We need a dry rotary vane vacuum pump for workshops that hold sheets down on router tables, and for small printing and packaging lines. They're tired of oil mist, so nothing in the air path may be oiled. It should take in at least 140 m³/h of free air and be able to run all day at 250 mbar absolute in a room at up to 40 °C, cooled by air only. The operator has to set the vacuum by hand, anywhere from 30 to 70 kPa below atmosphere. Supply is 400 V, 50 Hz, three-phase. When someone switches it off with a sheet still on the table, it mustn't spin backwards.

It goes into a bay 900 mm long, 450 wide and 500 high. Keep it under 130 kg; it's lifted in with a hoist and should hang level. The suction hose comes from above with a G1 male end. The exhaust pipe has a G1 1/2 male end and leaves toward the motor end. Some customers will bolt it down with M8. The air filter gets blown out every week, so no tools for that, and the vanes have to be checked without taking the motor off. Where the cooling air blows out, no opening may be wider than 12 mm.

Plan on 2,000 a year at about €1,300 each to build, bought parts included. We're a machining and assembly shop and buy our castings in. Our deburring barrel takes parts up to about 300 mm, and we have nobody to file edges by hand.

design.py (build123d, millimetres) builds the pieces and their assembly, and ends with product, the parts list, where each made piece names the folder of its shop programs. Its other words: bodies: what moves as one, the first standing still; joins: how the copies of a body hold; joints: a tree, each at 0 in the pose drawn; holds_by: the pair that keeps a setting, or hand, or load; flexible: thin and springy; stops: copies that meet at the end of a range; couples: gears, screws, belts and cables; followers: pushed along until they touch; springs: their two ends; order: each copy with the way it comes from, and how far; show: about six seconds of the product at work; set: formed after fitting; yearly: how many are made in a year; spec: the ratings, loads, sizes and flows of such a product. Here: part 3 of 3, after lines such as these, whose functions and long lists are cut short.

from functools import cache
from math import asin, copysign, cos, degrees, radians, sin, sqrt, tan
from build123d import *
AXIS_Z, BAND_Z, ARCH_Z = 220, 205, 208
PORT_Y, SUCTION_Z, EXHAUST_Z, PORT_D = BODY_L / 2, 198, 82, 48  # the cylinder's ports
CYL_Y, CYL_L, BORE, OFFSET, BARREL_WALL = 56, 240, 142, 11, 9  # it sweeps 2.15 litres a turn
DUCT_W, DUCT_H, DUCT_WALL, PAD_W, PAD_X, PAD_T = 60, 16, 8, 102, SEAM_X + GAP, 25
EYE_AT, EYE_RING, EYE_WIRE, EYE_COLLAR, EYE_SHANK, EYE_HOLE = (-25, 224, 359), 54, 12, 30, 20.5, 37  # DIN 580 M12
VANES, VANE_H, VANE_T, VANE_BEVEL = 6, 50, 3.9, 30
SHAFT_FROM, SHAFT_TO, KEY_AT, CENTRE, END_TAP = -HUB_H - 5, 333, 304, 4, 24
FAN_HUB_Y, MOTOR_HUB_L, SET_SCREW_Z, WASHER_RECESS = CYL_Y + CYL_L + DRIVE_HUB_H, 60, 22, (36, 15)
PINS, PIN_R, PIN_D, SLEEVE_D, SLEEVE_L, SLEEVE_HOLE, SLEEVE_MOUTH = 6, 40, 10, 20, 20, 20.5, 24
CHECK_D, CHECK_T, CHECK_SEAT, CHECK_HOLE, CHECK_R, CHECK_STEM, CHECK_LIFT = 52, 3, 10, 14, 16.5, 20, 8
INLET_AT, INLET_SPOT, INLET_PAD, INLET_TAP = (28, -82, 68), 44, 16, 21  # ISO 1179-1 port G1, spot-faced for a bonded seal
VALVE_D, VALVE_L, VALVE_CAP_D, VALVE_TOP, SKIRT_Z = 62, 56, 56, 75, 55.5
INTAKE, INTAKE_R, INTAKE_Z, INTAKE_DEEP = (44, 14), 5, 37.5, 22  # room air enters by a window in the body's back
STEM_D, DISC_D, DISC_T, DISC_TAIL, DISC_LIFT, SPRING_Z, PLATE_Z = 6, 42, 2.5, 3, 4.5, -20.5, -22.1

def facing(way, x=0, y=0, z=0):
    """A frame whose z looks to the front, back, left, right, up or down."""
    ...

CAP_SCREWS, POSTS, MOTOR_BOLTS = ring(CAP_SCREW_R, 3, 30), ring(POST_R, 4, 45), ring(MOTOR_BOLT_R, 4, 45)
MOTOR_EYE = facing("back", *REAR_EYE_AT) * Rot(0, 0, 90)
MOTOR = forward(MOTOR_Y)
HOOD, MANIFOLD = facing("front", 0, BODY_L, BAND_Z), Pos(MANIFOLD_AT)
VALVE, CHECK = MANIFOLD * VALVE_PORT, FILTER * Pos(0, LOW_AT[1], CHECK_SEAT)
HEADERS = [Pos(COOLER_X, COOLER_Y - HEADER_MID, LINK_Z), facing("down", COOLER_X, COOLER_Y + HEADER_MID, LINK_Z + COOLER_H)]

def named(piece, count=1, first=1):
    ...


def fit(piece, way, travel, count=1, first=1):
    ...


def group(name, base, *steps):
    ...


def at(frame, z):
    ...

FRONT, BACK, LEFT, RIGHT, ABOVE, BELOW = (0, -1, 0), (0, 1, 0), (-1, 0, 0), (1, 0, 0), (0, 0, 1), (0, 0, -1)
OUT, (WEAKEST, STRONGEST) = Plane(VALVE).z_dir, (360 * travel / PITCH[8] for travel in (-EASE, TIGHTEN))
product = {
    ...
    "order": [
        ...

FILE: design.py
        group("fan", ["Fan hub-1"], fit("Fan", FRONT, 60), fit("Fan screw", FRONT, 70, 3)),
        {"put": ["@fan"], "path": [[0, CYL_Y + SHAFT_TO + 1 - FAN_HUB_Y, 0], [275, 0, 0]]},
        fit("End washer", BACK, 90), fit("End screw", BACK, 110), fit("Sleeve", BACK, 90, PINS), fit("Coupling pin", BACK, 100, PINS),
        group("motor", ["Motor frame-1", "Motor cowl-1", "Motor shaft-1"], fit("Motor hub", FRONT, 60), fit("Hub set screw", RIGHT, 20)),
        fit("@motor", BACK, 85),
        *[{"put": [f"{piece}-{i}"], "path": [[0, back, 0], [x, 0, -y]]} for i, (x, y) in enumerate(MOTOR_BOLTS, 1) for piece, back in (("Motor washer", 5), ("Motor bolt", 36))],
        fit("Foot bar", BELOW, 20), fit("Bar screw", BELOW, 30, 2),
        *[{"put": [f"{piece}-{i}" for piece in ("Foot stud", "Foot", "Foot sole")], "from": BELOW, "travel": 35} for i in range(1, 5)],
        group("filter housing", ["Filter housing-1"], fit("Port gasket", RIGHT, 20)), fit("@filter housing", LEFT, 120), fit("Housing screw", LEFT, 110, 4),
        fit("Check disc", LEFT, 90), fit("Check spring", LEFT, 90), fit("Check stem", LEFT, 100),
        fit("Silencer gasket", LEFT, 20), fit("Silencer cover", LEFT, 20), fit("Silencer screw", RIGHT, 360, 2),
        fit("Silencer guard", LEFT, 20), fit("Guard screw", LEFT, 20, 2),
        fit("Manifold gasket", ABOVE, 20), fit("Manifold", ABOVE, 110), fit("Manifold screw", ABOVE, 95, 4),
        {"put": named("Ceiling screw", 2), "path": [[0, 0, -25], [-70, 0, 0]]},
        {"put": ["Filter cartridge-1", *named("Cartridge seal", 2)], "from": LEFT, "travel": 110}, fit("Filter gasket", LEFT, 30), fit("Filter cover", LEFT, 30),
        *[step for i in range(1, 5) for step in (group(f"knob {i}", [f"Knob bolt-{i}"], fit("Knob", LEFT, 20, 1, i)), fit(f"@knob {i}", LEFT, 50))],  # moulded on their bolts
        group("core", ["Fin stack-1"], fit("Cooler tube", ABOVE, 210, 3)),  # soldered before it meets the O-rings
        group("upper header", ["Header-2"], fit("Tube O-ring", BELOW, 25, 3, 4)),
        group("link", ["Link pipe-1"], fit("Port O-ring", BACK, 20), fit("Plug O-ring", FRONT, 12)),  # O-rings are stretched or folded into their grooves
        group("cooler", ["Header-1"], fit("Tube O-ring", ABOVE, 25, 3), fit("@link", FRONT, 20), fit("@core", ABOVE, 30), fit("@upper header", ABOVE, 30)),
        {"put": ["@cooler"], "path": [[0, 12, 0], [-90, 0, 0]]},
        fit("Header screw", LEFT, 80, 6),
        group("cooler box", ["Cooler box-1"], fit("Guard", RIGHT, 90), fit("Rivet", LEFT, 15, 6)), fit("@cooler box", LEFT, 90), fit("Box screw", LEFT, 100, 4),
        fit("Side cover", RIGHT, 20), fit("Side screw", RIGHT, 30, 4),
        group("nipple", ["Valve nipple-1"], fit("Port O-ring", -OUT, 20, 1, 2)),
        group("cap", ["Cap bush-1"], fit("Valve cap", OUT, 25)),  # moulded on
        group("valve", ["Valve body-1"], fit("Valve spindle", -OUT, 70), fit("@cap", OUT, 25), fit("Valve disc", -OUT, 40), fit("Valve spring", -OUT, 40),
              fit("Spring plate", -OUT, 10), fit("Clip", BACK, 15), fit("@nipple", -OUT, 30), fit("Valve set screw", FRONT, 15)),
        fit("@valve", OUT, 30), fit("Hood", FRONT, 280), fit("Hood screw", FRONT, 70, 4),
        fit("Eye bolt", ABOVE, 40), fit("Rear eye bolt", ABOVE, 40), fit("Rating plate", FRONT, 10),
    ],
    "show": [
        {"move": {"setting": 360}, "seconds": 1.2},
        {"move": {"motor": 360, "check": CHECK_LIFT}, "seconds": 1.2},
        {"move": {"motor": 1440, "bleed": DISC_LIFT}, "seconds": 3, "steady": True},
        {"move": {"check": 0, "bleed": 0}, "seconds": 0.6},
    ],
    "spec": {
        "size": [386, 805, 414], "grams": 116000, "volts": 400, "watts": 4000, "rpm": 1440, "mbar": 200, "range_c": [5, 40], "meets": ["air"],
        "vacuum": ["Manifold-1", "Filter housing-1", "Filter cover-1", "Cylinder-1", "Drive shield-1", "Service shield-1", "Rotor-1", "Shaft-1", *named("Vane", VANES),
                   "Valve nipple-1", "Valve body-1", "Valve disc-1", "Valve spindle-1"],
        "mates": [["Manifold-1", "G1", (MANIFOLD * Pos(INLET_AT)).position, ABOVE], ["Header-2", "G1 1/2", HEADERS[1].position, BACK],
                  ["Fan housing-1", "PCD 215", MOTOR.position, BACK]],
        "flows": [
            {"of": "air", "bar": 0.8, "in": at(MANIFOLD * Pos(INLET_AT), -3), "out": [OFFSET, PORT_Y, AXIS_Z + (BORE + DUCT_H) / 2], "bore": 12},
            {"of": "air", "bar": 0.2, "in": [PAD_X + 20, PORT_Y, EXHAUST_Z], "out": at(HEADERS[1] * facing("front"), -5), "open": {"check": CHECK_LIFT}, "shut": {"check": 0}, "bore": 6},
            {"of": "air", "bar": 0.8, "in": (VALVE * Pos(3 - VALVE_D / 2, 0, INTAKE_Z)).position, "out": at(MANIFOLD * Pos(INLET_AT), -3), "open": {"bleed": DISC_LIFT}, "shut": {"bleed": 0}, "bore": DISC_LIFT},
        ],
        "loads": [{"joint": "rotor", "newton_metres": 27}, {"on": "Eye bolt-1", "newtons": 1200, "way": ABOVE, "at": at(Pos(EYE_AT), EYE_RING - EYE_WIRE)},
                  {"on": "Rear eye bolt-1", "newtons": 400, "way": ABOVE, "at": at(MOTOR * MOTOR_EYE, 28)}],
    },
}
